**Kick-off: battery-powered agricultural spraying quadcopter**

Our customer hires spraying equipment to farms by the day. Drivers deliver it, a different operator flies it each time, and it comes back dirty. We need about 300 aircraft a year.

**Work**
- Carry and spray 30 L (30 kg) per flight, and be able to empty the tank in 5 minutes.
- Hover for 8 minutes with a full tank, and lift at least 1.6 times the full weight in gusts.
- Airframe without battery: 21 kg.
- If the nozzles block, the liquid circuit must hold 7 bar.

**Transport and handling**
- In store, with the propellers on and the battery out, it stands in a 900 × 900 mm bay.
- It is at most 800 mm high, both in store and ready to fly, to pass under the trailer's frame.
- Ready to fly, it takes off from a 2.4 m square deck, rotors included.
- One person makes it ready in 5 minutes without tools.
- A damaged propeller blade or spray tip is changed in the field with hand tools.

**It must accept**
- The customer's battery packs: 14 cells, 51.8 V nominal, 28 Ah, 9.5 kg, 200 mm wide, 135 mm high and 290 mm long. The operator must be able to cut the power by hand from outside.
- Flat spray tips to ISO 8169.

**Hard use**
- A heavy landing: full, at 3 g, on one side of the landing gear.
- Dust, crop chemicals and spray drift, 0 to 40 °C, and a rinse with a hose at the end of each day.

Processes and suppliers are open. Please come back with a layout, the load cases behind it, and a plain statement of any target that you can't reach.

---

**What 30 litres asks of four rotors**

Liquid, pack and a 21 kg airframe make 60.5 kg. My mass estimate for the airframe is 24.3 kg, so I size for 63.8 kg, or 156 N a rotor.

Hover time sets the rotor. With 1.04 m propellers, each disc has 0.85 m². The ideal power is 4 × 156^1.5 / √(2 × 1.2 × 0.85) = 5.5 kW. If 60 % of the pack's power reaches the air, the draw is 9.1 kW, or about 176 A. Eight minutes then take 23.4 Ah of 28. A 36 inch propeller would need 41/36 of that power and take 27 Ah, which leaves almost no reserve.

The rotors stand 800 mm from the centre, so neighbours are 1,131 mm apart and their tips clear by 91 mm. The whole aircraft covers 2.17 m square.

**Getting 2.17 m into a 900 mm bay**

The arms have to fold. If they swung sideways, the two arms on a side would meet: each is 490 mm from hinge to rotor, and their hinges are only 438 mm apart. One pair would have to sit higher, but the blade bolts already reach 792 mm of the 800. So the arms drop 80 degrees, and the blades turn back along them. The folded rotors then reach about 415 mm from the centre line each way.

The battery can't go on top of the hub either: 695 + 135 = 830 mm. It slides in from the rear, between hub and tank.

**A joint that thrust keeps shut**

Peak thrust is 285 N a rotor. At the fold that makes 285 × 0.490 = 140 N m. I put the hinge pin under the tube, so that thrust presses the upper faces of sleeve and seat together. They meet about 42 mm above the pin, which gives 3.3 kN on the faces and on the pin. The faces have some 260 mm², so they see 13 MPa.

The latch on top never carries thrust. It holds the arm's weight and landing shocks: 3.3 kg at 3 g, taken at the rotor, is 48 N m, or 0.87 kN at the hook. An eccentric under the lever draws the arm home and can be turned by 0.5 mm either way to take up wear, which matters on a hired machine. The hook follows the lever's arc for 14 degrees, so load can't throw the lever open.

The arm is a 40 × 36 mm carbon tube. At the sleeve's end it carries 285 × 0.422 = 120 N m, or 56 MPa. A 30 × 26 mm tube would hold, but bend 2.5 times as far.

**Two plates and four seats**

Each arm seat stands between two 2.5 mm aluminium plates, 53 mm apart. Thrust loads them with a couple: 285 × 0.541 / 0.0555 = 2.8 kN. Two dowels a seat place it on the lower plate. The upper plate has clearance holes only, so it can't fight the dowels. Six screws of 4 kN hold it by friction: 6 × 4 × 0.15 = 3.6 kN.

Carbon laminate would take about 0.8 kg out of the plates' 1.9 kg. I choose aluminium because it can be laser-cut and its reamed dowel holes last. The aircraft pays for that in mass.

**Motor and propeller**

The bought outrunner set turns the propeller directly. A full hover takes 16 kg of thrust a rotor, or 7.4 N m. A stator 18 mm long would be rated at only 7 N m, so this one is 21 mm long: 7 × 21 / 18 = 8.2, which I take as 8 N m. The set then gives 17 kg at its rated torque and 29 kg at 13 N m. The peak takes 13 / 0.11 = 118 A, and the controller is rated at 120 A. Two 6001 bearings carry the rotor. The lower one locates it; the upper one floats on a wave spring.

At 3,600 rpm a blade pulls with about 4 kN. A stepped steel bush takes this into an aluminium saddle below and a strap above, so the M6 bolt only clamps. A disc spring gives the friction that holds a folded blade.

The controller sits inboard of the motor under a finned cover, in the downwash. I expect its heat plate to run some 25 K above the air, still to be tested.

**Tank, legs and a bad landing**

The tank is rotationally moulded polyethylene, which suits a hollow body of this size at 300 a year. Four rods hang it from the hub. Two side brackets tie it to the legs and take side loads. Liquid and pack weigh 390 N, the tank and its fittings about 30 N; at 3 g that is about 0.3 kN a rod.

The legs splay 20 degrees around the tank. On one skid at 3 g, each of two legs carries 64 × 9.81 × 3 / 2 = 0.94 kN. The skid lies 207 mm outside the mouth of the leg's clamp at the hub, which makes 195 N m. The cross tube passes roughly half of it to the leg opposite. A 25 × 1.5 mm tube of 6061-T6 then sees about 160 MPa, and yields at about 270.

**Liquid to eight tips**

A boom across the aircraft would need folds of its own to enter the bay. Instead, a short bar with two tips hangs under each rotor and folds with its arm. Eight tips of 1 L/min at 3 bar match a bought 8 L/min diaphragm pump, which empties the tank in 3.75 minutes.

The bars are moulded tees, arms and elbows in glass-filled nylon. O-rings seal them, squeezed by a quarter. At 7 bar a joint is pushed apart by 0.7 × π/4 × 14.3² = 112 N, which an M3 screw through two lugs holds. A filler basket, a sump strainer and a strainer at each tip keep dirt out.

**Power and leads**

The main plug is soldered straight into the distribution board and screwed to the lower plate. It bears 250 A steady and 500 A for 30 s, against 176 A in a hover and 480 A at full thrust. The battery's half hangs outside on the right, where a hand can pull it. Motor leads run inside the arm tubes, with slack in the hub for the fold. The hoses run below the arms.

**Making 300 a year**

- Plates are laser-cut. Seats, sleeves, clamps and saddles are milled, because they need true bores.
- Spray fittings and landing-gear tees repeat four or eight times an aircraft, so they are moulded. Seats that need a parallel bore are machined afterwards.
- The controller cover is die-cast for its fins. The canopy is vacuum formed.
- Legs, skids and cross tubes are sawn from one size of tube.

**Assembly and field service**

Seats, posts, board and leg sockets go on the lower plate. The finished tank is hung next, then the landing gear is built round it. Each arm arrives complete and is pinned and latched. Upper plate, electronics, canopy and propellers follow.

A motor stands on a spigot and is screwed on from below, so it comes off whole. A blade comes out once the two pivot bolts and the strap are off. Blades are replaced in balanced pairs.

**Check against the brief**

- 30 L: the tank's sections add up to a little over 30 L, to be confirmed by filling. Carrying it steadily is met on paper: a full hover needs 16 kg a rotor, or 7.4 N m against 8 rated. That rating is scaled by the stator's length and has to be confirmed at 40 °C. It is good for 68 kg in all, which leaves 4 kg for the changes below, so the changed aircraft must be weighed against that.
- Airframe 21 kg: missed, at an estimated 24.3 kg. Carbon plates would be the first step, but don't close the gap alone. They leave 2.5 kg or more: can the customer accept that, or shall I price lighter arms and legs?
- Hover 8 minutes: 16 % of the pack left on paper; to be tested.
- Lift reserve: met on thrust, 4 × 29 / 63.8 = 1.8. Lifting 1.6 times the weight also takes at least 176 × 1.6^1.5 = 356 A from the pack, which the customer must confirm that it can give. At full thrust, hinge pins of 6 mm would bend to about 1.07 GPa of some 1.3, too little for what holds an arm on. The pins are therefore 8 mm, in a 10 mm bush, which gives 0.45 GPa. They are to be tested at that load.
- Tank emptied in 5 minutes: met, 3.75 at the rated flow.
- 7 bar: to be tested on complete bars and hoses.
- 900 mm bay: met, about 830 mm square, as long as loose holders keep the rotors from turning.
- 800 mm high: met, 792 ready to fly and, with little to spare, 796 in store with the latch levers open. A lever passes 804 for a moment as it is swung over.
- 2.4 m deck: met, 2.17 m.
- Ready in 5 minutes without tools: the blade holders, four arms, four levers and one pack; to be timed.
- Field repair: hex keys and a spanner do it; to be tried.
- Battery: not shown in length. The bay's floor is 208 × 292 mm, which leaves the pack 2 mm, while a rotational moulding scatters by about 1 %, or 3 mm. The tank's two stops must therefore stand further apart. The pack clears the screws under the hub by about 8 mm as it is lifted over the 8 mm rear stop.
- Power cut by hand: met with the rotors stopped, at the plug 30 mm outside the pack's side. I have no rating for pulling it while they run: its supplier must give one, or a switch be added.
- ISO 8169 tips: met, the cap's 12.5 mm hole takes the 12.2 mm tip and holds its 15 mm flange.
- Landing at 3 g: missed as drawn. The leg tubes hold on paper, but the 2.5 mm lower plate round their clamps is the likely weak spot. It, the nylon tees and the joints need a drop test. Half of 195 N m bends a 100 mm width of that plate to 0.9 GPa, so first a block above each clamp must tie it to the upper plate. The motor leads' slack lies there now, and must move to the other side of each arm. The end posts stand in its way there, so the places of posts and leads have to be worked out together.
- Chemicals, dust and rinsing: missed as drawn at the hub, and to be tested elsewhere. The canopy's rim is sealed, but its notches for arms, camera and aerials stay open, so the board must be varnished, which isn't specified in the model yet. Plugs and radio stay exposed: foam collars must close the notches. Their fit on the sloping skirt has to be worked out, and the hub's heat then be measured, since they also keep out cooling air. A folded arm bares its cable way into the hub, so the aircraft must be rinsed with its arms up.
- 0 to 40 °C: open until motors, controllers and the closed hub have run at 40 °C, and the whole aircraft at 0 °C.
- 300 a year: the processes suit it. Cost is not worked out.

Two more trade-offs. The fold's lower stop is for an arm lowered by hand, not dropped. A slipped arm can crush a hand, so each fold needs a damper for its 16 N m. Safe folding is missed until the damper's type, and its hold on seat and sleeve, are worked out. And nothing on the aircraft locks the folded rotors, so the hire kit holds four loose blade holders: straps that go round both blades and the arm.

The model below has no dampers, leg blocks, collars, board varnish or wider-set tank stops yet. I won't release it without them and the blade holders, nor for 30 L until the motors' rating is confirmed.

design.py (build123d, millimetres) builds the pieces and their assembly, and ends with product, the parts list, where each made piece names the folder of its shop programs. Its other words: bodies: what moves as one, the first standing still; joins: how the copies of a body hold; joints: a tree, each at 0 in the pose drawn; stops: copies that meet at the end of a range; cables: drawn only; order: each copy with the way it comes from, and how far; show: about six seconds of the product at work; bends: pressed aside as the other moves; carries: the load of its use; yearly: how many are made in a year; spec: the ratings, loads, sizes and flows of such a product; drives: what moves each axis; tools: tool points with their payload; balances: it walks, flies, swims or balances. Part 1 of 4:

FILE: design.py
"""30 L spraying quadcopter with four drop-down arms. The nose points to +x; the battery is out."""
import math
from collections import namedtuple
from functools import cache

from build123d import *
from build123d.topology import SkipClean


# ---------------------------------------------------------------- layout
ROTOR_X = 800                                  # hub centre to rotor axis
ARM_Z = 667                                    # floor to the arms' axes
ARM_ANGLES = (45, 135, 225, 315)               # front left, rear left, rear right, front right
ROTOR_ANGLES = (131, 161, 133, 46)             # where the blades point
ROTOR_SENSE = (-1, 1, -1, 1)                   # 1: anticlockwise from above
FIT, GEAR_FIT = 0.1, 0.2                       # play in their clamps of a carbon tube ground to h9, and of a drawn aluminium tube of +-0.1
SLIT, SLIT_Z, SAW_D = 2, -16, 50               # a clamp's slit, how far up it runs, and the saw that cuts it
CLEAR = {3: 3.4, 4: 4.5, 5: 5.5, 6: 6.6}
PITCH = {3: 0.5, 4: 0.7, 5: 0.8, 6: 1.0, 8: 1.25, 12: 1.0, 16: 1.5, 18: 1.5}      # fine from M12 on

# ---------------------------------------------------------------- hub
PLATE_T, HUB_GAP = 2.5, 53
LOWER_Z = 637                                  # underside of the lower plate
FLOOR_Z = LOWER_Z + PLATE_T
UPPER_Z = FLOOR_Z + HUB_GAP
TOP_Z = UPPER_Z + PLATE_T
HUB_NOSE, HUB_CORNER, HUB_WAIST = (186, 58), (226, 184), 191
UPPER_INSET = 9
CANOPY_WALL, CANOPY_BLEND, CANOPY_DRAFT, CANOPY_RIM = 2.1, 4, 3, FLOOR_Z + 2
RIM_SEAL_W, RIM_SEAL_T = 5, 3                  # foam under the canopy's rim, which squeezes it by a third
CANOPY_APEX, CANOPY_EAVES, CANOPY_WAIST_Z = (97, 78, 770), 709, 721
CANOPY_SCREW_X, CANOPY_SCREW_Z, CANOPY_PAD, CANOPY_PAD_T = 85, 667, 2.5, 6
NOSE_HOLE_Y, WINDOW_W, WINDOW_Z = 145, 110, 693
AERIAL_X, AERIAL_Z, AERIAL_NOTCH = -125, 654, 19
GNSS_X, GNSS_D = 17, 70
POST, END_POSTS = 12, (168, 68)                # square bar; those at nose and tail keep the upper plate from buckling
BOARD_L, BOARD_W, BOARD_T, BOARD_LIFT = 140, 120, 3.2, 15
BOARD_HOLES = [(x, y) for x in (-62, 62) for y in (-18, 18)]
BOARD_Z = FLOOR_Z + BOARD_LIFT
MOTOR_PLUG_AT, PLUG_PINS, THROTTLE_PLUG = (42, 42), -2, (-36, 0)
PLUG_PITCH, PLUG_HOLE, PLUG_L, PLUG_W, PLUG_H = 13, 5, 36, 26, 13           # a motor's plug, with 7 mm contacts
BATTERY_PITCH, BATTERY_HOLE, BATTERY_LEAD = 18, 9, 11.5                     # the main plug's contacts are soldered into the board; its leads are 35 mm2
SIGNAL_PLUGS = [(60, 29), (-60, 29), (-60, -29), (60, -29)]
BOARD_OUTLETS = [(-65, 0, 270), (-12, 54, 180), (65, 0, 90)]            # power module, regulator, pump driver; x, y, turn
MAIN_PLUG_AT, MAIN_PLUG_L, MAIN_PLUG_W, MAIN_PLUG_SCREWS = (0, -145), 42, 30, 29
TONGUE_W, TONGUE_END = 58, MAIN_PLUG_AT[1] - 17                             # the board reaches out over the main plug
LEAD_HOLE_AT, LEAD_HOLE_D = (125, 140), 14
PANEL_T, PANEL_X, PANEL_W, PANEL_H, PANEL_FOOT = 1.5, 179, 108, 50, 26
PANEL_SCREWS = [(161, -44), (161, 44)]
CAMERA_Z, CAMERA_LAMP_Y, CAMERA_SCREW_Y = 665, 34, 18

# ---------------------------------------------------------------- arm, along its own x from the hub's centre
TUBE_D, TUBE_WALL, TUBE_FROM, TUBE_TO = 40, 2, 318, 828                         # stock carbon tube 40 x 36
RING_R, BAND_R = 23.5, 24.5
SEAT_FROM, SEAT_FACE, SEAT_W, SEAT_POCKET = 238, 302, 50, 31
SEAT_LOW, SEAT_HIGH = FLOOR_Z - ARM_Z, UPPER_Z - ARM_Z
SEAT_SCREWS = [(x, y) for x in (246, 272) for y in (-20.5, 20.5)]
SEAT_DOWELS, DOWEL_D, DOWEL_L = [(259, y) for y in (-20.5, 20.5)], 4, 10       # the lower plate alone places the seat
DOWEL_PLAY = (0.03, 0.1)                       # in the plate: the first dowel locates, the second only clocks
SEAT_TOP_SCREWS = SEAT_SCREWS + SEAT_DOWELS
CHIN_X, CHIN_Z, CABLE_BORE, CABLE_EASE = 292, -35, 30, 1.5
HINGE_X, HINGE_Z, HINGE_D, HINGE_R, KNUCKLE_W, FOLD = 310, -24, 8, 7, 33.6, 80
BUSH_D, EAR_GAP = 10, 0.3
HEEL_GAP, BUTT_Z = 0.5, 12                     # the sleeve meets the seat only above this height, and its heel swings free
LATCH_X, LATCH_Z, LATCH_PIN, LATCH_THROW, CATCH_THROW = 301, 31, 4, 16, 75      # eccentric, hook and catch under the lever
ECCENTRIC_D, ECCENTRICITY = 8, 0.5             # turned on its screw and clamped, it takes up 0.5 either way: the joint's scatter, its pins' play and wear
LUG_W, LUG_R, LEVER_W, LEVER_L, LEVER_WEB, RIB_Z = 12, 5, 20, 106, 6, 24.5
LEVER_TOP, LEVER_REST = (9.5, 8), (324, 333, 340)                               # the lever's back, at heel and tip; the block that it lies on when shut, and its foot
LUG_BACK, LEVER_OPEN = 4, 110                  # the open lever rests past upright
HOOK_DWELL, HOOK_WRAP, HOOK_DRAW = 14, 26, 0.8                                  # degrees of the lever: the hook draws the arm home from the second to the first
CATCH_SCREW_X, LIMIT_SCREW_X = 364, 348         # the limit screw pins the tube
SLEEVE_TO, SLEEVE_EARS, SLEEVE_EAR_W, SLEEVE_SCREW_Z, SLEEVE_SCREWS = 378, (342, 372), 18, -28.5, (349, 365)
POD_FROM, POD_TO, POD_BAND, POD_EARS, POD_SCREWS = 746, 848, (766, 812), (758, 820), (765, 813)
POD_PINS = (781, 797)                          # set screws on both sides enter the tube, and fix the pod's place and the thrust's direction
CRADLE_FROM, CRADLE_TO, CRADLE_BAND, CRADLE_EARS, CRADLE_SCREWS = 620, 690, (642, 668), (637, 675), (646, 666)
PAD_Z, PAD_W, EAR_W, EAR_Z, EAR_SCREW_Z = 26, 51, 28, -32, -27
DECK_T, DECK_FROM, DECK_W = 5, 602, 39.6
DECK_Z = PAD_Z + DECK_T
LEAD_SLOT_X = 716
DRIVER_SCREWS = [(634, 15), (676, -15)]
COVER_FROM, COVER_TO, COVER_TOP, COVER_WALL, COVER_SCREWS, COVER_SCREW_Z = 596, 738, 58, 2, (626, 684), 32
COVER_DRAFT, HEAT_PLATE, HEAT_GAP, HEAT_PAD_T = 1.8, (686, 730, -18.5, 18.5), 1.2, 1.5      # a soft pad leads the driver's heat into its finned cover
HEAT_SCREWS, HEAT_SCREW_Z, HEAT_LUG = (606, 720), 48, 25                    # four more screws tie the cover to lugs of the driver
COVER_LABEL, COVER_SEAM, COVER_DENT = (661, 689), 725, (728.5, 734)
HOSE_RING_X, HOSE_RING_T, HOSE_D, HOSE_EYE_Z, HOSE_SCREW_Z, BUNDLE = 590, 6, 8, -33, -25, 4.6
LENS_SCREW_X, LENS_TIP, LENS_TAB, LAMP_BOARD_X, LAMP_BOARD_D, LAMP_BOARD_T = 838, 872, 34, 848.4, 34.6, 1.6

# ---------------------------------------------------------------- motor and propeller, about the rotor axis
BELL_R, BELL_TOP, YOKE_Z, YOKE_TOP, YOKE_ID, BELL_VENTS, VENT_W = 60, 81, 42, 73, 116.5, 16, 16
BASE_R, BASE_TOP, BASE_WINDOWS, TOWER_D, TOWER_TOP = 59, 41, 10, 34, 71
STATOR_D, STATOR_Z, STATOR_H, STATOR_SLOTS, POLES = 111, 46.5, 21, 36, 42
SHAFT_D, BEARING_D, BEARING_W, BEARING_Z = 12, 28, 8, (33, 63)              # 6001-2RS
WAVE_D, WAVE_BORE, WAVE_T, WAVE_SET = 27.6, 22, 0.3, 2                      # a wave spring under the upper bearing preloads both, the way the thrust does
SHAFT_WASHER_D, SHAFT_WASHER_BORE, SHAFT_WASHER_T = 15, 5.3, 2              # DIN 7349 M5: it bridges the lower bearing's bore and clamps both inner rings
DECK_SCREWS = [(x, y) for x in (-21, 21) for y in (-15, 15)]
MOTOR_PCD, BASE_SPIGOT_D, BASE_SPIGOT_L = 74, 36, 2                         # the motor is screwed on from below, beside the clamp
PILOT_D, PILOT_TOP = 18, 83
SADDLE_W, SADDLE_TOP, SADDLE_STOP, SADDLE_SCREW_Z = 32, 98, 22.5, 89
SADDLE_SCREWS = [(x, y) for x in (-14, 14) for y in (-6, 6)]
PIVOT_NUT_Z, PIVOT_NUT_FLATS = SADDLE_TOP - 6.5, 10.2                       # pocket for an ISO 10511 M6
PIVOT_X, PIVOT_D, ROOT_T, ROOT_R, WASHER_T, STRAP_T = 38, 12, 12, 15, 1, 4
PIVOT_SEAT, PIVOT_NECK, BOLT_WASHER_T = 3, 9, 1.6                           # the bush stands in the saddle and in the strap
DISC_D, DISC_BORE, DISC_T, DISC_FREE, DISC_SET = 25, 12.2, 0.7, 1.6, 1.1    # disc spring DIN 2093 C 25, which presses with 540 N as set
BLADE_Z = SADDLE_TOP + WASHER_T + ROOT_T / 2
STRAP_Z = SADDLE_TOP + 2 * WASHER_T + ROOT_T + DISC_SET
BLADE_SWING = 91.5
# radius, leading edge, trailing edge, height of the leading edge, pitch angle, thickness
BLADE_ROWS = [(58, 14, -14, 0, 0, 11), (72, 15, -16, 1, 4, 9), (95, 21, -29, 3.5, 12, 7), (130, 27, -47, 5.5, 17, 5.4),
              (165, 29, -54, 6, 17, 4.5), (210, 28, -48, 5, 14.5, 4.5), (300, 24, -38, 3, 11, 4), (400, 18, -28, 0.5, 9, 3.2),
              (470, 12, -20, -1.5, 8, 2.6), (505, 6, -15, -2.5, 7, 2), (520, 0, -12, -3.5, 7, 1.6)]

# ---------------------------------------------------------------- spray bar
STEM_X, STEM_L, STEM_FLANGE_D, STEM_FLANGE_T, STEM_RIM, STEM_BORE, STEM_SLOT_Z = 790, 112, 46, 4, 9, 12, -64
STEM_SCREWS = [(-14, -8), (14, 8)]
BAR_Z, BAR_HALF, BAR_D, BAR_BORE, BAR_SCREW = -157, 132, 15, 10, (15, -11.5)
JOINT_AT, JOINT_NECK, JOINT_COLLAR, BAR_SOCKET_D, BAR_SOCKET = 19, 13, 16, 18, 25      # an arm has a socket at each end, for the spigots of tee and elbow
BAR_SPIGOT, BAR_GUIDE, BAR_PLAY, BAR_DRAFT = 11.3, 17.5, 0.05, 0.5              # spigot and socket have the same draft
O_RING, CORD, GLAND_D, GLAND_L = 11, 2, 14.3, 2.8                               # the gland squeezes an O-ring 11 x 2 by a quarter
TAB_T, TAB_HALF, TAB_END, TAB_HOLE, NOZZLE_CAP_R, NOZZLE_CAP_WING = 3, 3.4, 3.7, 3.1, 12.8, 17
SPIGOT_L, BARB_L, COLLAR_D, COLLAR_L, BARB_CREST = 14, 15, 9, 3, 8              # barb for hose 8 x 5.5; the ferrule is crimped on the collar and behind the crest
NOSE_END, NOSE_R, NOSE_D, BODY_L, NOZZLE_CAP_H, NOZZLE_CAP_FLOOR = -17, 9, 18, 13, 22, 2.5
VALVE_Z, VALVE_D, VALVE_BODY_R = -22, 16, 10.5
TIP_D, TIP_FLANGE_D, TIP_FLANGE_T, TIP_FLATS, TIP_HOLE = 12.2, 15, 2.5, 10, 12.5      # a tip to ISO 8169, and the cap's hole for it
STRAINER_D, STRAINER_L, STRAINER_T = 10, 8, 1                                   # its cup strainer has the same flange, with a seal on each side

# ---------------------------------------------------------------- landing gear
GEAR_D, GEAR_WALL, FITTING_D = 25, 1.5, 31
SKID_Y, SKID_Z, SKID_L, LEG_X, SPLAY, CROSS_Z = 383, 22, 632, 86, 20, 193
FOOT_L, FOOT_END = 44, 4
LEG_SPAN = (LOWER_Z - SKID_Z) / math.cos(math.radians(SPLAY))
LEG_TOP_Y = SKID_Y - LEG_SPAN * math.sin(math.radians(SPLAY))
CROSS_Y = SKID_Y - (CROSS_Z - SKID_Z) * math.tan(math.radians(SPLAY))
LEG_SEAT, SOCKET_SEAT, CROSS_SEAT = 15, 14, 21.1
SOCKET_L, SOCKET_FLANGE_W, SOCKET_FLANGE_T, SOCKET_SCREW = 48, 54, 5, (20.5, -40)
SOCKET_BACK, SOCKET_SHOULDER = 25, 18
SOCKET_SLIT_Y = -8                             # the slit runs up the socket's whole back, so that the barrel closes on its leg
SOCKET_WING, SOCKET_HANGER_Y = 21.5, 11        # a tank hanger is screwed up against the inner wing of each socket
SOCKET_SCREWS = [(x, y) for x in (-SOCKET_WING, SOCKET_WING) for y in (-16, 1)]
TEE_L, TEE_SCREW, BRANCH_L, BRANCH_SCREW, CROSS_TEE_Z, CROSS_SCREW = 58, 36, 52, 44, (-22, 56), (21, 44)
BOSS_OFF, BOSS_HALF, SEAT_STOCK, CAP_PLAY = 17.5, 10, 0.46, 0.3
PEG_AT, PEG_D = 38, 5                          # the branch cap pegs the cross tube
TRAY_T, TRAY_Y, TRAY_SCREWS, METER_AT, RADAR_AT, COCK_AT = 3, (6, 258), (66, 248), (-100, 188), (-94, 30), (-152, 136)
TUBE_SADDLE = 3
TRAY_Z = CROSS_Z - GEAR_D / 2 - TUBE_SADDLE - TRAY_T

# ---------------------------------------------------------------- tank
TANK_WALL, TANK_BLEND, TANK_TOP, BAY_W, BAY_Z = 3, 8, 502, 216, 484             # the bay takes a 14-cell pack of 200 x 135 x 290
BAY_L, STOP_L, STOP_W, STOP_HIGHS = 292, 24, 100, (8, 14)                       # the pack is lifted over the rear stop and strapped down between the two
# height, rear, front, half width, corner cut
TANK_ROWS = [(216, -68, 68, 68, 32), (242, -110, 85, 102, 42), (300, -174, 138, 150, 62), (386, -259, 232, 202, 88),
             (406, -259, 232, 202, 88), (TANK_TOP, -211, 205, 181, 50)]
NECK_AT, NECK_LEAN, NECK_D, NECK_H, NECK_BORE, NECK_PITCH = (296, 0, 529), 15, 112, 27, 80, 3
STUB_D, STUB_H, RING_FOOT, RING_STEP, RING_WAIST = 101, 14, 2, 13, 108
RING_BORE, RING_FLANGE_T = 104, 2.6            # the threaded ring is butt-welded by its flange on the stub's end; its skirt clears the stub's scatter
NECK_SLOPE, NECK_KNEE, NECK_W = 33, -34, 118
FLARE, LUG_HALF, LUG_ROOT, GRIP_Y, GRIP_HALF, GRIP_OUT = 35, 70, 150, 103, 20, 14      # flared flanks keep the wall even
FAIRING_ROWS = [(378, 224, 220, 54), (404, 247, 232, 66), (462, 234, 216, 67), (483, 226, 210, 51)]      # height, front, and a point of the slanted flank
SUMP_Z, SUMP_BORE, TANK_BELT = 212, 25, 396
CAP_WALL, CAP_RIBS, CAP_HOLE = 2.6, 12, 12
GASKET_T, CAP_GASKET = 2, 1.7                  # as cut, and squeezed
SEAL_T, SEAL_SET, BULKHEAD_NUT = 1.5, 1.2, 5   # sealing washers, free and squeezed
HANGER_X, HANGER_Y, HANGER_D, LEDGE_Z = LEG_X - SOCKET_WING, LEG_TOP_Y + SOCKET_HANGER_Y, 10, 458
POCKET_ROWS = [(LEDGE_Z, 16, 15, 16), (TANK_TOP - 6, 17, 17, 8), (TANK_TOP + 8, 31, 31, 0)]      # height, half width, depth, start of the bevel
LUG_Y, LUG_HIGH, BRACKET_Z, BRACKET_T, BRACKET_SCREWS = 226, 16, 374, 3, (-52, 0, 52)
BRACKET_L = 2 * (LEG_X - GEAR_D / 2 - TUBE_SADDLE)                               # it fills the room between two legs, and is bolted to both
STAY_RUN = (BRACKET_Z - SKID_Z) / math.cos(math.radians(SPLAY))                  # up the leg, from the skid to that bolt
ANCHOR_Y, ANCHOR_T, ANCHOR_SCREWS = 140, 3, (-30, 30)
BRIDGE_W, BRIDGE_GAP, BRIDGE_TOP, WEBBING_W, WEBBING_T = 14, 4, 7.5, 25, 2
PUMP_SLOPE_AT, PUMP_SCREWS = 222, [(x, y) for x in (-22, 32) for y in (-35, 35)]
BOSS_D, BOSS_FLANGE_D, INSERT_FLANGE, INSERT_DEPTH = 13, 20, 2, 12               # blind spin-weld boss of polyethylene round a brass M5 insert

X, Y, Z = Vector(1, 0, 0), Vector(0, 1, 0), Vector(0, 0, 1)
CUT, KEEP = Mode.SUBTRACT, Mode.INTERSECT
# kind: drill, flat (flat bottom), ream, bore or tap; through: the tool runs out at the far end
Bore = namedtuple("Bore", "kind d at along depth through", defaults=[False])


def sin(a):
    return math.sin(math.radians(a))


def cos(a):
    return math.cos(math.radians(a))


def tan(a):
    return math.tan(math.radians(a))


# ================================================================ sketches and features
def outline(points):
    """A closed sketch through corners (u, v) or (u, v, radius)."""
    corners, runs = [Vector(p[0], p[1]) for p in points], []
    for k, here in enumerate(corners):
        if len(points[k]) < 3 or not points[k][2]:
            runs.append([here])
            continue
        a, b, r = (corners[k - 1] - here).normalized(), (corners[(k + 1) % len(corners)] - here).normalized(), points[k][2]
        half = a.get_angle(b) / 2
        runs.append([here + a * (r / tan(half)), here + (a + b).normalized() * (r / sin(half) - r), here + b * (r / tan(half))])
    edges = []
    for run, following in zip(runs, runs[1:] + runs[:1]):
        if len(run) == 3:
            edges.append(Edge.make_three_point_arc(*run))
        if (following[0] - run[-1]).length > 1e-6:
            edges.append(Edge.make_line(run[-1], following[0]))
    face = Face(Wire(edges))
    return face if face.normal_at().Z > 0 else -face


def oblong(u0, u1, v0, v1, r=0):
    return outline([(u0, v0, r), (u1, v0, r), (u1, v1, r), (u0, v1, r)])


def inset(points, by):
    """An anticlockwise polygon with every side moved inward."""
    moved = []
    for k, p in enumerate(points):
        here = Vector(*p)
        a, b = (here - Vector(*points[k - 1])).normalized(), (Vector(*points[(k + 1) % len(points)]) - here).normalized()
        shift = (Z.cross(a) + Z.cross(b)) * (by / (1 + a.dot(b)))
        moved.append((here.X + shift.X, here.Y + shift.Y))
    return moved


def prism(sketch, axis, start, end, mode=Mode.ADD, taper=0):
    """Extrudes a sketch along "x" (drawn in y, z), "y" (in x, z) or "z" (in x, y)."""
    plane, way = {"x": (Plane.YZ, X), "y": (Plane.XZ, Y), "z": (Plane.XY, Z)}[axis]
    return extrude(Pos(way * start) * (plane * sketch), abs(end - start), dir=way * math.copysign(1, end - start), taper=taper, mode=mode)


def block(x0, x1, y0, y1, z0, z1, r=0, mode=Mode.ADD):
    prism(oblong(x0, x1, y0, y1, r), "z", z0, z1, mode)


def lathe(profile, at=(0, 0, 0), along=Z, mode=Mode.ADD):
    """Revolves corners (radius, height) about an axis."""
    frame = Plane(Vector(at), z_dir=along)
    return revolve(frame.location * (Plane.XZ * outline(profile)), Axis(frame.origin, frame.z_dir), mode=mode)


def rod(d, at, along, length, mode=Mode.ADD, end_d=None):
    return lathe([(0, 0), (d / 2, 0), ((end_d or d) / 2, length), (0, length)], at, along, mode)


def ring(outer, inner, z0, z1, at=(0, 0, 0), along=Z):
    lathe([(inner / 2, z0), (outer / 2, z0), (outer / 2, z1), (inner / 2, z1)], at, along)


def tap_drill(hole):
    """Diameter and full depth of the drilling under a thread."""
    return round(hole.d - PITCH[hole.d], 1), hole.depth + 2.5 * PITCH[hole.d]


def drill(holes):
    bits = []
    for hole in holes:
        r, deep = hole.d / 2, hole.depth
        profile = [(0, 0), (r, 0), (r, deep), (0, deep)]
        if hole.kind == "tap" and not hole.through:
            core, full = tap_drill(hole)
            profile[3:] = [(core / 2, deep), (core / 2, full), (0, full + core / 2 / tan(59))]
        bits.append(lathe(profile, hole.at, hole.along, Mode.PRIVATE))
    add(bits, mode=CUT)


def lead_in(d, at, along, size=0.5):
    lathe([(0, 0), (d / 2 + size, 0), (d / 2 - 0.1, size + 0.1), (0, size + 0.1)], at, along, CUT)


def hexagon(flats, z0, z1, mode=Mode.ADD):
    prism(outline([(flats / math.sqrt(3) * cos(a), flats / math.sqrt(3) * sin(a)) for a in range(0, 360, 60)]), "z", z0, z1, mode)


def polyhedron(facets):
    solid = Solid(Shell([Face(Wire.make_polygon(corners)) for corners in facets]))
    return solid.fix() if solid.volume < 0 else solid


def stack(rings):
    """The facets between anticlockwise rings of corners."""
    return [rings[0][::-1], *[[a[k - 1], a[k], b[k], b[k - 1]] for a, b in zip(rings, rings[1:]) for k in range(len(a))], rings[-1]]


def softened(facets, setback, wall=0):
    """A faceted solid whose creases are blended over a setback; with a wall, the skin that lies so far inside it."""
    def key(p):
        return round(p.X, 3), round(p.Y, 3), round(p.Z, 3)

    normals = [sum((f[k - 1].cross(f[k]) for k in range(len(f))), Vector()).normalized() for f in facets]
    owner = {(key(f[k - 1]), key(f[k])): n for n, f in enumerate(facets) for k in range(len(f))}
    corner, fans, faces = {}, {}, []
    for n, f in enumerate(facets):
        for before, here, after in zip(f[-1:] + f[:-1], f, f[1:] + f[:1]):
            a, b = (before - here).normalized(), (after - here).normalized()
            corner[n, key(here)] = here + (a + b) * (setback / b.cross(a).dot(normals[n]))
            fans.setdefault(key(here), []).append((n, before, here, after))
        faces.append(Face(Wire.make_polygon([corner[n, key(p)] - normals[n] * wall for p in f])))

    def arch(a, b, depth=wall):
        """The control points of the blend across the crease from a to b, at a."""
        mine, other, way = owner[key(a), key(b)], owner[key(b), key(a)], (b - a).normalized()
        p, q, u, v = corner[mine, key(a)], corner[other, key(a)], normals[mine], normals[other]
        return [p - u * depth, a + way * way.dot((p + q) / 2 - a) - (u + v) * (depth / (1 + u.dot(v))), q - v * depth]

    for fan in fans.values():
        vertex, outward = fan[0][2], sum((normals[n] for n, *_ in fan), Vector()).normalized()
        tips = [(p + m * 2 + q) / 4 for p, m, q in (arch(here, after, 0) for _, _, here, after in fan)]
        peak = len(fan) > 4
        crown = (vertex - outward * (setback / 5) if peak else vertex * 0.15 + sum(tips, Vector()) * (0.85 / len(tips))) - outward * wall
        for _, before, here, after in fan:
            one = arch(here, after)
            if key(here) < key(after):
                faces.append(Face.make_bezier_surface([one, arch(after, here)[::-1]]))
            (p, m, q), (r, n, _) = one, arch(here, before)
            u, v = (p + m * 2 + q) / 4, (p + n * 2 + r) / 4
            middle = ((p + m) / 2 + (p + n) / 2 + (u + v) / 2 + crown) / 4
            faces.append(Face.make_bezier_surface([one, [crown] * 3] if peak else
                                                  [[p, (p + m) / 2, u], [(p + n) / 2, middle, (u + crown) / 2], [v, (v + crown) / 2, crown]]))
    return Solid(Shell(faces)).fix()


def facing(at, way):
    """The place of a screw whose head bears at a point and looks that way."""
    return Plane(Vector(at), z_dir=Vector(way)).location


def on(place, *point):
    return (place * Pos(*point)).position


def heading(place, way):
    return on(place, *way) - place.position


# ================================================================ canopy
HUB_QUARTER = [HUB_NOSE, HUB_CORNER, HUB_CORNER[::-1], (0, HUB_WAIST)]
HUB_HALF = HUB_QUARTER + [(-x, y) for x, y in HUB_QUARTER[2::-1]]
HUB_PLAN = HUB_HALF + [(x, -y) for x, y in HUB_HALF[::-1]]
WAIST_ANGLE = math.degrees(math.atan2(HUB_CORNER[0] - HUB_WAIST, HUB_CORNER[1]))
NOSE_ANGLE = math.degrees(math.atan2(HUB_CORNER[0] - HUB_NOSE[0], HUB_CORNER[1] - HUB_NOSE[1]))
SKIRT_RUN = 20                                 # formed below the rim and trimmed off


def skirt(x, side, z):
    """A point on the outside of the side skirt, and the way it looks."""
    level = Vector(-math.copysign(sin(WAIST_ANGLE), x), side * cos(WAIST_ANGLE), 0)
    point = Vector(x, side * (HUB_WAIST + abs(x) * tan(WAIST_ANGLE)), z) - level * ((z - CANOPY_RIM) * tan(CANOPY_DRAFT))
    return point, level * cos(CANOPY_DRAFT) + Z * sin(CANOPY_DRAFT)


@cache
def canopy_facets():
    """The canopy with sharp edges: a drafted skirt under a roof that rises from the tail to a ridge near the nose."""
    def corner(k, z):
        return Vector(*inset(HUB_PLAN, (z - CANOPY_RIM) * tan(CANOPY_DRAFT))[k], z)

    left = Vector(CANOPY_APEX)
    rake, tail = (left.Z - CANOPY_EAVES) / (left.X - corner(5, CANOPY_EAVES).X), CANOPY_EAVES
    for _ in range(9):
        tail = left.Z - rake * (left.X - corner(6, tail).X)
    rear = [CANOPY_EAVES, CANOPY_EAVES, tail]
    heights = [CANOPY_EAVES] * 3 + [CANOPY_WAIST_Z] + rear
    top, low = [corner(k, z) for k, z in enumerate(heights + heights[::-1])], [corner(k, CANOPY_RIM - SKIRT_RUN) for k in range(14)]
    right = Vector(left.X, -left.Y, left.Z)
    return [low[::-1], *[[low[k - 1], low[k], top[k], top[k - 1]] for k in range(14)],
            *[[top[k], top[k + 1], left] for k in range(5)], *[[top[k], top[k + 1], right] for k in range(8, 13)],
            [top[13], top[0], left, right], [left, *top[5:9], right]]


@cache
def canopy_form(wall):
    return softened(canopy_facets(), CANOPY_BLEND, wall)


@cache
def roof():
    """The place of the satellite aerial on the roof."""
    face = max((f for f in polyhedron(canopy_facets()).faces() if f.normal_at().Z > 0.9), key=lambda f: f.area)
    normal, centre = face.normal_at(), face.center()
    point = Vector(GNSS_X, 0, centre.Z - (GNSS_X - centre.X) * normal.X / normal.Z)
    return Plane(point, x_dir=Y.cross(normal), z_dir=normal).location


def post_place(point, way, back):
    """A place on the lower plate, square to the skirt and behind a point of it."""
    centre = point - way * back
    return Pos(centre.X, centre.Y, FLOOR_Z) * Rot(0, 0, math.degrees(math.atan2(way.Y, way.X)))


CANOPY_SCREWS = [skirt(x, side, CANOPY_SCREW_Z) for side in (-1, 1) for x in (-CANOPY_SCREW_X, CANOPY_SCREW_X)]
AERIALS = [skirt(AERIAL_X, side, AERIAL_Z) for side in (-1, 1)]


def canopy_holes():
    holes = [Bore("drill", 5, at + way, -way, CANOPY_WALL + 2, True) for at, way in CANOPY_SCREWS]
    for side in (-1, 1):
        way = Vector(cos(NOSE_ANGLE), -side * sin(NOSE_ANGLE), 0)
        at = Vector(HUB_NOSE[0] + (NOSE_HOLE_Y - HUB_NOSE[1]) * tan(NOSE_ANGLE), side * NOSE_HOLE_Y, CANOPY_SCREW_Z + 2)
        holes.append(Bore("drill", 3, at, -way, CANOPY_WALL + 3, True))
    return holes + [Bore("drill", 12, on(roof(), 0, 0, 1), heading(roof(), -Z), CANOPY_WALL + 2, True)]


def canopy_notches():
    """Each notch is swept by a disc cutter from outside: where its centre runs (x outward), the cutter, the sweep and the height reached."""
    corner = sum(HUB_CORNER) * cos(45)
    arms = [(Rot(0, 0, a) * Pos(corner + 10, 0, 0), SAW_D, 11, UPPER_Z + 1) for a in ARM_ANGLES]
    aerials = [(post_place(at, way, -4.5), AERIAL_NOTCH, 0, AERIAL_Z + 8) for at, way in AERIALS]
    return [*arms, (Pos(HUB_NOSE[0] + 10, 0, 0), SAW_D, WINDOW_W - 44, WINDOW_Z), *aerials]


@cache
def make_canopy():
    with SkipClean(), BuildPart() as canopy:
        add(canopy_form(0))
        block(-300, 300, -300, 300, CANOPY_RIM - 40, CANOPY_RIM, mode=CUT)
        add(canopy_form(CANOPY_WALL), mode=CUT)
        add([prism(Pos(0, 0, -at.position.Z) * at * oblong(-d / 2, 40, -(d + sweep) / 2, (d + sweep) / 2, d / 2), "z", CANOPY_RIM - 1, height, Mode.PRIVATE)
             for at, d, sweep, height in canopy_notches()], mode=CUT)
        drill(canopy_holes())
    return canopy.part


# ================================================================ tank
NECK = Pos(NECK_AT) * Rot(0, NECK_LEAN, 0)
SUMP = Pos(0, 0, SUMP_Z) * Rot(180, 0, 0)
PUMP = NECK * Pos(NECK_W / 2, 0, NECK_KNEE) * Rot(0, 90 + NECK_SLOPE, 0) * Pos(PUMP_SLOPE_AT, 0, 0) * Rot(0, 0, 180)


def hull(rows, blend, wall):
    """A soft-edged body from rows (height, how far each of its evenly turned sides reaches, from +x on)."""
    turn = 360 / len(rows[0][1])
    sides = [Vector(cos(turn * k), sin(turn * k), 0) for k in range(len(rows[0][1]))]
    rings = [[side * r + Z.cross(side) * ((following - r * cos(turn)) / sin(turn)) + Z * z for side, r, following in zip(sides, reach, reach[1:] + reach[:1])] for z, reach in rows]
    return softened(stack(rings), blend, wall)


def belly(wall):
    def reaches(rear, front, half, cut):
        fore, aft = (front + half - cut) * cos(45), (half - rear - cut) * cos(45)
        return [front, fore, half, aft, -rear, aft, half, fore]

    return hull([(z, reaches(*row)) for z, *row in TANK_ROWS], TANK_BLEND, wall)


def chute(wall):
    """The filler's duct, from the round neck down the front slope."""
    def station(height, half, r, lean):
        shift, long = min(height - NECK_KNEE, 0) * tan(NECK_SLOPE), half - wall / cos(lean)
        return NECK * Pos(shift, 0, height) * oblong(-long, long, wall - half, half - wall, r - wall / cos(lean))

    lip = station(-2, STUB_D / 2 - 0.5, STUB_D / 2 - 1.5, 0)
    knee = NECK * Pos(0, 0, NECK_KNEE) * oblong(wall - NECK_W / 2, NECK_W / 2 - wall, wall - NECK_W / 2, NECK_W / 2 - wall, 50 - wall)
    slope = [station(height, NECK_W / 2, r, NECK_SLOPE) for height, r in ((NECK_KNEE - 8, 48), (-150, 16), (-312 + wall, 16))]
    return Solid.make_loft([f.outer_wire() for f in (lip, knee, *slope)], ruled=True)


def lug(wall):
    """The pad for a side bracket, with flared flanks; it is stacked outward from its root inside the belly."""
    deep = LUG_Y - LUG_ROOT
    rows = [(LUG_ROOT, [LUG_HALF + deep * tan(FLARE), LUG_HIGH + deep * tan(20), LUG_HALF + deep * tan(FLARE), LUG_HIGH + deep]), (LUG_Y, [LUG_HALF, LUG_HIGH] * 2)]
    return Pos(0, 0, BRACKET_Z) * Rot(-90, 0, 0) * hull(rows, 6, wall)


def grip(end, side, wall):
    """A hand grip on the belt; its inner flank is flared, and its outer one runs into the belly's corner."""
    deep, flanks = 40, [GRIP_HALF, GRIP_HALF + 40 * tan(FLARE)][::side]
    rows = [(end + GRIP_OUT - deep, [8 + deep * tan(30), flanks[0], 8 + deep * tan(28), flanks[1]]), (end + GRIP_OUT, [8, GRIP_HALF, 8, GRIP_HALF])]
    return Pos(0, side * GRIP_Y, TANK_BELT + 4) * Rot(0, 90, 0) * hull(rows, 7, wall)


def pocket(wall):
    """The recess for a hanger, with a bevelled rim."""
    halves = [(z, [(half, -back), (half, bevel), (half + 43 - bevel, 43)]) for z, half, back, bevel in POCKET_ROWS]
    return softened(stack([[Vector(x, y, z) for x, y in half] + [Vector(-x, y, z) for x, y in half[::-1]] for z, half in halves]), 4, -wall)


def fairing(wall):
    """Blends the chute's sides into the belly."""
    def reaches(front, x, y):
        return [front, (x + y) * cos(45), y + 22, (y + 60 - x) * cos(45), 50 - x, (y + 60 - x) * cos(45), y + 22, (x + y) * cos(45)]

    return hull([(z, reaches(*row)) for z, *row in FAIRING_ROWS], 4, wall)


def bay_stop(turn, high, wall):
    """A ridge across the bay at one end of the pack; water runs off past its ends."""
    steep, foot = tan(25), 10
    rows = [(BAY_Z + high - drop, [STOP_L / 2 + drop * tan(FLARE + 10), STOP_W / 2 + drop * tan(FLARE + 10), STOP_L / 2 + drop * steep, STOP_W / 2 + drop * tan(FLARE + 10)])
            for drop in (high + foot, 0)]
    return turn * Pos((BAY_L + STOP_L) / 2 + high * steep, 0, 0) * hull(rows, min(6, high / 2), wall)


def stub(mouth, wall, floor=None):
    """A neck with a rounded lip; on a floor it has a rounded root too."""
    r, top = STUB_D / 2 - wall, STUB_H - wall
    root = [(r, -12)] if floor is None else [(STUB_D / 2 + 4, -12), (STUB_D / 2 + 4, floor - wall), (r, floor - wall, 2 + wall)]
    return lathe([(0, -12), *root, (r, top, 6 - wall), (0, top)], mouth.position, heading(mouth, Z), Mode.PRIVATE)


@cache
def tank_form(wall):
    """The tank's skin (wall 0), or the room inside it."""
    bay = hull([(BAY_Z, [300, BAY_W / 2 - 4] * 2), (BAY_Z + 50, [300, BAY_W / 2 + 22] * 2)], 6, -wall)
    with SkipClean(), BuildPart() as form:
        add(belly(wall))
        add([bay, *[side * Pos(x, HANGER_Y, 0) * pocket(wall) for side in SIDES for x in (-HANGER_X, HANGER_X)]], mode=CUT)
        add([*[side * lug(wall) for side in SIDES], *[turn * grip(abs(end), side, wall) for turn, end in zip(SIDES, TANK_ROWS[3][1:3]) for side in (-1, 1)],
             chute(wall), fairing(wall), stub(NECK, wall), stub(SUMP, wall, SUMP_Z - TANK_ROWS[0][0])])
        add([bay_stop(turn, high, wall) for turn, high in zip(SIDES, STOP_HIGHS)])
    return form.part


HANGERS = [(x, y) for y in (-HANGER_Y, HANGER_Y) for x in (-HANGER_X, HANGER_X)]
SIDES = [Rot(0, 0, 180), Rot(0, 0, 0)]                                # right, left
HANGER_INSERTS = [facing((x, y, LEDGE_Z), Z) for x, y in HANGERS]
ANCHOR_INSERTS = [side * facing((x, ANCHOR_Y, TANK_TOP), Z) for side in SIDES for x in ANCHOR_SCREWS]
BRACKET_INSERTS = [side * facing((x, LUG_Y, BRACKET_Z), Y) for side in SIDES for x in BRACKET_SCREWS]
PUMP_INSERTS = [PUMP * Pos(x, y, 0) for x, y in PUMP_SCREWS]
BROW = Vector(TANK_ROWS[5][0] - TANK_ROWS[4][0], 0, TANK_ROWS[4][2] - TANK_ROWS[5][2]).normalized()
SPARE_INSERTS = [facing(Vector(TANK_ROWS[5][2], y, TANK_TOP) + Y.cross(BROW) * 32, BROW) for y in (-96, 96)]
INSERTS = HANGER_INSERTS + ANCHOR_INSERTS + BRACKET_INSERTS + PUMP_INSERTS + SPARE_INSERTS
TANK_HOLES = [Bore("drill", BOSS_D, on(at, 0, 0, 0.5), heading(at, -Z), TANK_WALL + 1.5, True) for at in INSERTS]
TANK_HOLES.append(Bore("drill", SUMP_BORE, on(SUMP, 0, 0, STUB_H + 1), Z, TANK_WALL + 2, True))
MOUTHS = [NECK, SUMP]


@cache
def make_tank():
    with SkipClean(), BuildPart() as tank:
        add(tank_form(0))
        add(tank_form(TANK_WALL), mode=CUT)
        drill(TANK_HOLES + [Bore("bore", NECK_BORE, on(NECK, 0, 0, STUB_H + 1), heading(NECK, -Z), TANK_WALL + 2, True)])
    return tank.part


# ================================================================ blades
CHORD_STEPS = [(1 - cos(18 * k)) / 2 for k in range(11)]


def shank_share(radius):
    return max(0, (110 - radius) / 52)


def camber_line(radius, lead, trail, height, pitch):
    chord = lead - trail
    return [Vector(radius - PIVOT_X, lead - s * chord, height - s * chord * tan(pitch) + 0.16 * (1 - shank_share(radius)) * chord * s * (1 - s)) for s in CHORD_STEPS]


def aerofoil(*row):
    """A cambered section with a narrow land at each edge; it turns into the oval of the shank near the root."""
    shank, thick, land = shank_share(row[0]), row[-1], 0.9
    upper, lower = [], []
    for s, middle in zip(CHORD_STEPS, camber_line(*row[:-1])):
        wing, oval = 2.6 * math.sqrt(s + 0.02) * (1 - s) * min(1, 14 * s) ** 0.5, (4 * s * (1 - s)) ** 0.35
        half = land / 2 + (thick - land) / 2 * ((1 - shank) * wing + shank * oval)
        upper.append(middle + Z * half)
        lower.append(middle - Z * half)
    steps = list(range(11))
    return Wire([Edge.make_spline(upper, parameters=steps), Edge.make_line(upper[-1], lower[-1]),
                 Edge.make_spline(lower[::-1], parameters=steps), Edge.make_line(lower[0], upper[0])])


@cache
def blade_wing():
    return Solid.make_loft([aerofoil(*row) for row in BLADE_ROWS])


@cache
def make_blade_ccw():
    """The root is solid round its eye, and tapers into the wing."""
    with BuildPart() as blade:
        root = outline([(-ROOT_R, -ROOT_R, ROOT_R), (21, -ROOT_R, 4.5), (21, ROOT_R, 4.5), (-ROOT_R, ROOT_R, ROOT_R)])
        for way in (1, -1):
            prism(root, "z", 0, way * ROOT_T / 2, taper=1)
        add(blade_wing())
        rod(PIVOT_D + 0.1, (0, 0, -ROOT_T / 2), Z, ROOT_T, CUT)
    return blade.part


@cache
def make_blade_cw():
    with BuildPart() as blade:
        add(make_blade_ccw())
        mirror(about=Plane.XZ, mode=Mode.REPLACE)
    return blade.part


# ================================================================ hub
ARMS = [Pos(0, 0, ARM_Z) * Rot(0, 0, a) for a in ARM_ANGLES]
SEAT_POINTS = [on(arm, x, y, 0) for arm in ARMS for x, y in SEAT_SCREWS]
SEAT_TOP_POINTS = [on(arm, x, y, 0) for arm in ARMS for x, y in SEAT_TOP_SCREWS]
DOWEL_POINTS = [on(arm, x, y, 0) for arm in ARMS for x, y in SEAT_DOWELS]
DOWEL_HOLES = [Bore("ream", DOWEL_D + play, (p.X, p.Y, PLATE_T), -Z, PLATE_T, True) for p, play in zip(DOWEL_POINTS, DOWEL_PLAY * len(ARMS))]
SOCKETS = [side * Pos(x, LEG_TOP_Y, LOWER_Z) for side in SIDES for x in (-LEG_X, LEG_X)]
SOCKET_POINTS = [on(at, x, y, 0) for at in SOCKETS for x, y in SOCKET_SCREWS]
PLUG_SCREWS = [(MAIN_PLUG_AT[0] + x, MAIN_PLUG_AT[1]) for x in (-MAIN_PLUG_SCREWS, MAIN_PLUG_SCREWS)]
POST_BACK = CANOPY_WALL + CANOPY_PAD + POST / 2
POSTS = [post_place(at, way, POST_BACK + 3) for at, way in CANOPY_SCREWS] + [post_place(at, way, POST_BACK + 4) for at, way in AERIALS]
POSTS += [Pos(x * END_POSTS[0], y * END_POSTS[1], FLOOR_Z) for x in (-1, 1) for y in (-1, 1)]
POST_RISE = CANOPY_SCREW_Z - FLOOR_Z - (POST_BACK + 3) * sin(CANOPY_DRAFT)
POST_WAY = Vector(cos(CANOPY_DRAFT), 0, sin(CANOPY_DRAFT))
POST_HOLES = [Bore("tap", 4, (0, 0, 0), Z, 9), Bore("tap", 4, (0, 0, HUB_GAP), -Z, 9),
              Bore("tap", 4, Z * POST_RISE + POST_WAY * 7, -POST_WAY, 14, True), Bore("tap", 5, (POST / 2, 0, AERIAL_Z - FLOOR_Z + 1.5), -X, POST, True)]
UPPER_WINDOWS = [oblong(-62, 62, 42, 132, 14), oblong(-62, 62, -132, -42, 14), oblong(-92, -56, -34, 34, 10), oblong(56, 82, -30, 30, 10)]


def plate(plan, holes, windows=()):
    with BuildPart() as sheet:
        prism(outline(plan), "z", 0, PLATE_T)
        add([prism(window, "z", 0, PLATE_T, Mode.PRIVATE) for window in windows], mode=CUT)
        drill([Bore("drill", d, (x, y, 0), Z, PLATE_T, True) for x, y, d in holes])
    return sheet.part


@cache
def make_lower_plate():
    screws = [(p.X, p.Y, CLEAR[4]) for p in SEAT_POINTS + SOCKET_POINTS + [at.position for at in POSTS]]
    screws += [(x, y, CLEAR[5]) for x, y in HANGERS] + [(x, y, CLEAR[3]) for x, y in BOARD_HOLES + PANEL_SCREWS]
    screws += [(x, y, CLEAR[4]) for x, y in PLUG_SCREWS] + [(*LEAD_HOLE_AT, LEAD_HOLE_D + 4)]
    long, wide = MAIN_PLUG_L / 2 + 0.5, MAIN_PLUG_W / 2 + 0.5      # the main plug's housing fills its window
    return plate([(x, y, 3) for x, y in HUB_PLAN], [*screws, *[(*hole.at[:2], hole.d) for hole in DOWEL_HOLES]], [Pos(*MAIN_PLUG_AT) * oblong(-long, long, -wide, wide, 4.5)])


@cache
def make_upper_plate():
    screws = [(p.X, p.Y, CLEAR[4]) for p in SEAT_TOP_POINTS + [at.position for at in POSTS]]
    corners = [Pos(x * 132, y * 128) * oblong(-26, 26, -26, 26, 16) for x in (-1, 1) for y in (-1, 1)]
    return plate([(x, y, 3) for x, y in inset(HUB_PLAN, UPPER_INSET - 2)], screws, UPPER_WINDOWS + corners)


@cache
def make_hub_post():
    with BuildPart() as post:
        block(-POST / 2, POST / 2, -POST / 2, POST / 2, 0, HUB_GAP)
        drill(POST_HOLES)
    return post.part


@cache
def make_canopy_pad():
    with BuildPart() as pad:
        ring(POST, 4.5, 0, CANOPY_PAD_T)
    return pad.part


def rim_seal(corners):
    """A strip along the hub's outline, from one arm to the next."""
    inner = inset(HUB_PLAN, RIM_SEAL_W)
    with BuildPart() as seal:
        prism(outline([HUB_PLAN[k] for k in corners] + [inner[k] for k in corners[::-1]]), "z", 0, RIM_SEAL_T)
    return seal.part


@cache
def make_side_seal():
    return rim_seal((2, 3, 4))


@cache
def make_end_seal():
    return rim_seal((12, 13, 0, 1))


def angle_section(thick, tall, foot):
    """A bent angle: the upright's outer face at u = 0, the foot toward -u."""
    return outline([(0, tall), (-thick, tall), (-thick, thick, thick), (-foot, thick), (-foot, 0), (0, 0, 2 * thick)])


PANEL_HOLES = [(y, CAMERA_Z - FLOOR_Z, CLEAR[3]) for y in (-CAMERA_SCREW_Y, CAMERA_SCREW_Y)] + [(0, CAMERA_Z - FLOOR_Z, 10)]


@cache
def make_camera_panel():
    with BuildPart() as panel:
        prism(angle_section(PANEL_T, PANEL_H, PANEL_FOOT), "y", -PANEL_W / 2, PANEL_W / 2)
        drill([Bore("drill", d, (0, y, z), -X, PANEL_T, True) for y, z, d in PANEL_HOLES])
        drill([Bore("drill", CLEAR[3], (x - PANEL_X, y, 0), Z, PANEL_T, True) for x, y in PANEL_SCREWS])
    return panel.part


BOARD_CORNER = 18
BOARD_PLAN = [(sx * x, sy * y) for sx, sy, order in ((1, 1, 1), (-1, 1, -1), (-1, -1, 1), (1, -1, -1))
              for x, y in ((BOARD_L / 2, BOARD_W / 2 - BOARD_CORNER), (BOARD_L / 2 - BOARD_CORNER, BOARD_W / 2))[::order]]

TONGUE_SIDE = [(TONGUE_W / 2 + 6, -BOARD_W / 2), (TONGUE_W / 2, -BOARD_W / 2 - 6), (TONGUE_W / 2, TONGUE_END + 6), (TONGUE_W / 2 - 6, TONGUE_END)]
BOARD_PLAN[6:6] = [(-x, y) for x, y in TONGUE_SIDE] + TONGUE_SIDE[::-1]
MOTOR_PLUGS = [Pos(math.copysign(MOTOR_PLUG_AT[0], cos(a)), math.copysign(MOTOR_PLUG_AT[1], sin(a)), BOARD_T) * Rot(0, 0, a) for a in ARM_ANGLES]


@cache
def make_power_board():
    with BuildPart() as board:
        prism(outline(BOARD_PLAN), "z", 0, BOARD_T)
        drill([Bore("drill", 3.2, (x, y, 0), Z, BOARD_T, True) for x, y in BOARD_HOLES]
              + [Bore("drill", PLUG_HOLE, on(plug, PLUG_PINS, side * PLUG_PITCH / 2, 0), -Z, BOARD_T, True) for plug in MOTOR_PLUGS for side in (-1, 1)]
              + [Bore("drill", BATTERY_HOLE, (MAIN_PLUG_AT[0] + side * BATTERY_PITCH / 2, MAIN_PLUG_AT[1], 0), Z, BOARD_T, True) for side in (-1, 1)])
    return board.part


# ================================================================ fold joint
def barrel(radius, pads, blend):
    """The section of a tube clamp: a ring with blocks on it, blended where the cutter meets the ring."""
    with BuildSketch() as section:
        Circle(radius)
        add(pads)
        fillet([v for v in section.vertices() if abs(math.hypot(v.X, v.Y) - radius) < 1e-4 and abs(v.Y) > 1], blend)
    return section.sketch


def pinch(x, half, z, d=4):
    """A clamp screw's holes across the slit: clear on the +y side, tapped beyond."""
    return [Bore("drill", CLEAR[d], (x, half, z), -Y, half - SLIT / 2, True), Bore("tap", d, (x, -SLIT / 2, z), -Y, half - SLIT / 2, True)]


SEAT_HOLES = [*[Bore("tap", 4, (x, y, SEAT_LOW), Z, 9) for x, y in SEAT_SCREWS], *[Bore("tap", 4, (x, y, SEAT_HIGH), -Z, 9) for x, y in SEAT_TOP_SCREWS],
              Bore("ream", HINGE_D, (HINGE_X, SEAT_W / 2, HINGE_Z), -Y, SEAT_W, True), Bore("ream", LATCH_PIN + 0.1, (LATCH_X, LUG_W / 2, LATCH_Z), -Y, LUG_W, True),
              Bore("drill", 20, (SEAT_DOWELS[0][0], SEAT_W / 2, -1), -Y, SEAT_W, True),
              *[Bore("ream", DOWEL_D - 0.03, (x, y, SEAT_LOW), Z, 17.5, True) for x, y in SEAT_DOWELS]]
SEAT_CABLE_WAY = Bore("flat", CABLE_BORE, (SEAT_FACE, 0, 0), -X, 20)


@cache
def make_arm_seat():
    with BuildPart() as seat:
        block(SEAT_FROM, SEAT_FACE, -SEAT_W / 2, SEAT_W / 2, SEAT_LOW, SEAT_HIGH)
        block(CHIN_X, SEAT_FACE, -SEAT_W / 2, SEAT_W / 2, CHIN_Z, SEAT_LOW)
        low, high = HINGE_Z - HINGE_R, HINGE_Z + HINGE_R
        ear = outline([(SEAT_FACE, low), (HINGE_X + HINGE_R, low, HINGE_R), (HINGE_X + HINGE_R, high, HINGE_R), (SEAT_FACE, high)])
        for side in (-1, 1):
            prism(ear, "y", side * (KNUCKLE_W / 2 + EAR_GAP), side * SEAT_W / 2)
        prism(outline([(LATCH_X - LUG_BACK, SEAT_HIGH), (SEAT_FACE, SEAT_HIGH), (SEAT_FACE, LATCH_Z - LUG_R), (LATCH_X + LUG_R, LATCH_Z - LUG_R),
                       (LATCH_X + LUG_R, LATCH_Z + LUG_R, LUG_R), (LATCH_X - LUG_BACK, LATCH_Z + LUG_R, LUG_BACK)]), "y", -LUG_W / 2, LUG_W / 2)
        block(SEAT_FROM - 10, CHIN_X - 4, -SEAT_POCKET / 2, SEAT_POCKET / 2, SEAT_LOW, SEAT_HIGH, 6.5, CUT)
        drill([SEAT_CABLE_WAY, *SEAT_HOLES])
        lead_in(CABLE_BORE, (SEAT_FACE, 0, 0), -X, CABLE_EASE)
        lead_in(HINGE_D, (HINGE_X, SEAT_W / 2, HINGE_Z), -Y)
    return seat.part


HOOK_R = LATCH_THROW - ECCENTRIC_D / 2
HOOK_X, HOOK_BACK = LATCH_X + HOOK_R, LATCH_X + LUG_R + 0.8
SLEEVE_HOLES = [*[hole for x in SLEEVE_SCREWS for hole in pinch(x, SLEEVE_EAR_W / 2, SLEEVE_SCREW_Z)],
                Bore("ream", BUSH_D, (HINGE_X, KNUCKLE_W / 2, HINGE_Z), -Y, KNUCKLE_W, True),
                *[Bore("tap", d, (x, 0, RIB_Z), -Z, 5, True) for d, x in ((3, CATCH_SCREW_X), (4, LIMIT_SCREW_X))]]
SLEEVE_BORES = [Bore("bore", TUBE_D + FIT, (SLEEVE_TO, 0, 0), -X, SLEEVE_TO - TUBE_FROM), Bore("flat", CABLE_BORE, (SEAT_FACE, 0, 0), X, 20)]
KNUCKLE_TO, SLEEVE_SAW = 330, (351, SLIT_Z - SAW_D / 2)


def hook_point(r, a):
    return LATCH_X + r * cos(a), LATCH_Z + r * sin(a)


def keel_point(below, behind):
    """The point of the sleeve that lies so far below and behind the hinge pin when the arm is folded."""
    return HINGE_X + below * sin(FOLD) - behind * cos(FOLD), HINGE_Z - below * cos(FOLD) - behind * sin(FOLD)


def sleeve_profile():
    """Over its dwell the hook is an arc about the lever's pivot, so no load can drive the lever open."""
    reach, rest = HINGE_X - SEAT_FACE, LATCH_Z + LEVER_WEB
    heel, tip = reach - HEEL_GAP, hook_point(HOOK_R - HOOK_DRAW, HOOK_WRAP)
    keel = [(*keel_point(-heel * tan(FOLD / 2), heel), heel), (*keel_point(4, heel), 5.2), keel_point(6.5, reach), (*keel_point(13.5, reach), 2)]
    ears = [(KNUCKLE_TO - 2, -RIB_Z, 5.5), (SLEEVE_EARS[0] - 2, -RIB_Z, 5.5), (SLEEVE_EARS[0] + 3, -33.5, 1), (SLEEVE_EARS[1] - 2, -33.5, 1), (SLEEVE_TO, -RIB_Z)]
    ridge = [(SLEEVE_TO, RIB_Z), (LEVER_REST[2], RIB_Z, 5.2), (LEVER_REST[1], rest), (LEVER_REST[0], rest), (LEVER_REST[0], RIB_Z, 5.2)]
    hook = [(HOOK_X, RIB_Z, 5.2), (HOOK_X, LATCH_Z + HOOK_R * tan(HOOK_DWELL / 2), HOOK_R), hook_point(HOOK_R / cos(2), HOOK_DWELL + 2), tip, (HOOK_BACK + 2, tip[1]),
            (HOOK_BACK, LATCH_Z + 1), (HOOK_BACK, RIB_Z)]
    return outline([(SEAT_FACE, RIB_Z), (SEAT_FACE, BUTT_Z), (SEAT_FACE + HEEL_GAP, BUTT_Z), *keel, *ears, *ridge, *hook])


@cache
def make_arm_sleeve():
    """The arm is lowered by hand until the keel under the knuckle lies on the seat's chin; the hook takes the latch's eccentric."""
    rib = oblong(-LUG_W / 2, LUG_W / 2, 15, 40)
    with BuildPart() as sleeve:
        prism(barrel(RING_R, [rib, oblong(-KNUCKLE_W / 2, KNUCKLE_W / 2, -40, -5)], 5.2), "x", SEAT_FACE, KNUCKLE_TO)
        prism(barrel(RING_R, [rib, oblong(-SLEEVE_EAR_W / 2, SLEEVE_EAR_W / 2, -40, -15)], 5.2), "x", KNUCKLE_TO, SLEEVE_TO)
        prism(sleeve_profile(), "y", -30, 30, KEEP)
        drill(SLEEVE_BORES)
        lead_in(TUBE_D + FIT, (SLEEVE_TO, 0, 0), -X)
        lead_in(CABLE_BORE, (SEAT_FACE, 0, 0), X, CABLE_EASE)
        rod(SAW_D, (SLEEVE_SAW[0], -SLIT / 2, SLEEVE_SAW[1]), Y, SLIT, CUT)
        block(SLEEVE_SAW[0], SLEEVE_TO + 1, -SLIT / 2, SLIT / 2, SLEEVE_SAW[1], SLIT_Z, mode=CUT)
        drill(SLEEVE_HOLES)
    return sleeve.part


LATCH_SCREW_Y, CHANNEL_W = LEVER_W / 2 - 1.4, LUG_W + 0.4
LEVER_HOLES = [*[Bore("ream", LATCH_PIN - 0.03, (x, LEVER_W / 2, 0), -Y, LEVER_W, True) for x in (0, CATCH_THROW)],
               Bore("ream", LATCH_PIN + 0.1, (LATCH_THROW, LEVER_W / 2, ECCENTRICITY), -Y, LEVER_W, True),
               Bore("flat", 8, (LATCH_THROW, LEVER_W / 2, ECCENTRICITY), -Y, LEVER_W / 2 - LATCH_SCREW_Y)]


@cache
def make_latch_lever():
    """About its pivot. The heel lands on the seat when the lever has passed upright, so that its weight keeps it open."""
    heel = LATCH_Z - SEAT_HIGH
    heel_x, heel_z = -heel * sin(LEVER_OPEN), -heel * cos(LEVER_OPEN)
    with BuildPart() as lever:
        prism(outline([(heel_x + (LEVER_TOP[0] - heel_z) * tan(LEVER_OPEN - 90), LEVER_TOP[0]), (heel_x, heel_z), (-2, -4.5, 4), (LATCH_THROW + 5, -4.5, 4), (LATCH_THROW + 13, 1.5, 5.2),
                       (CATCH_THROW - 10, 1.5, 5.2), (CATCH_THROW - 4, -5.5, 3), (CATCH_THROW + 4, -5.5, 3), (CATCH_THROW + 10, LEVER_WEB, 5.2), (LEVER_L - 8, LEVER_WEB, 5.2),
                       (LEVER_L - 1.5, 2), (LEVER_L, 4), (LEVER_L - 7, LEVER_TOP[1], 4)]), "y", -LEVER_W / 2, LEVER_W / 2)
        block(-heel - 1, CATCH_THROW + 16, -CHANNEL_W / 2, CHANNEL_W / 2, -6, LEVER_WEB, mode=CUT)
        drill(LEVER_HOLES)
    return lever.part


ECCENTRIC_L, ECCENTRIC_EASE = CHANNEL_W - 0.04, 0.3      # its screw draws the lever's cheeks against its ends
ECCENTRIC_HOLES = [Bore("ream", LATCH_PIN + 0.1, (ECCENTRICITY, 0, ECCENTRIC_L), -Z, ECCENTRIC_L, True), Bore("drill", 2.5, (-ECCENTRIC_D / 2, 0, ECCENTRIC_L / 2), X, ECCENTRIC_D / 2, True)]


@cache
def make_latch_eccentric():
    """With the lever open, a rod in its cross hole turns it until the latch shuts with a light drag."""
    r = ECCENTRIC_D / 2
    with BuildPart() as eccentric:
        lathe([(0, 0), (r, 0), (r, ECCENTRIC_L - ECCENTRIC_EASE), (r - ECCENTRIC_EASE, ECCENTRIC_L), (0, ECCENTRIC_L)])
        drill(ECCENTRIC_HOLES)
    return eccentric.part


PIN_R, PIN_GROOVE, PIN_END, PIN_HEAD = HINGE_D / 2 - 0.02, SEAT_W + 0.2, SEAT_W + 3, (11, 2)
PIN_ROOT, PIN_CLIP = 0.5, (5, 0.75)                               # blend under the head; groove for DIN 6799 5


@cache
def make_hinge_pin():
    head, neck, beyond = PIN_HEAD[0] / 2, PIN_CLIP[0] / 2, PIN_GROOVE + PIN_CLIP[1]
    with BuildPart() as pin:
        lathe([(0, -PIN_HEAD[1]), (head, -PIN_HEAD[1]), (head, 0), (PIN_R + PIN_ROOT, 0), (PIN_R, PIN_ROOT), (PIN_R, PIN_GROOVE), (neck, PIN_GROOVE), (neck, beyond),
               (PIN_R, beyond), (PIN_R, PIN_END - 0.5), (PIN_R - 0.5, PIN_END), (0, PIN_END)])
    return pin.part
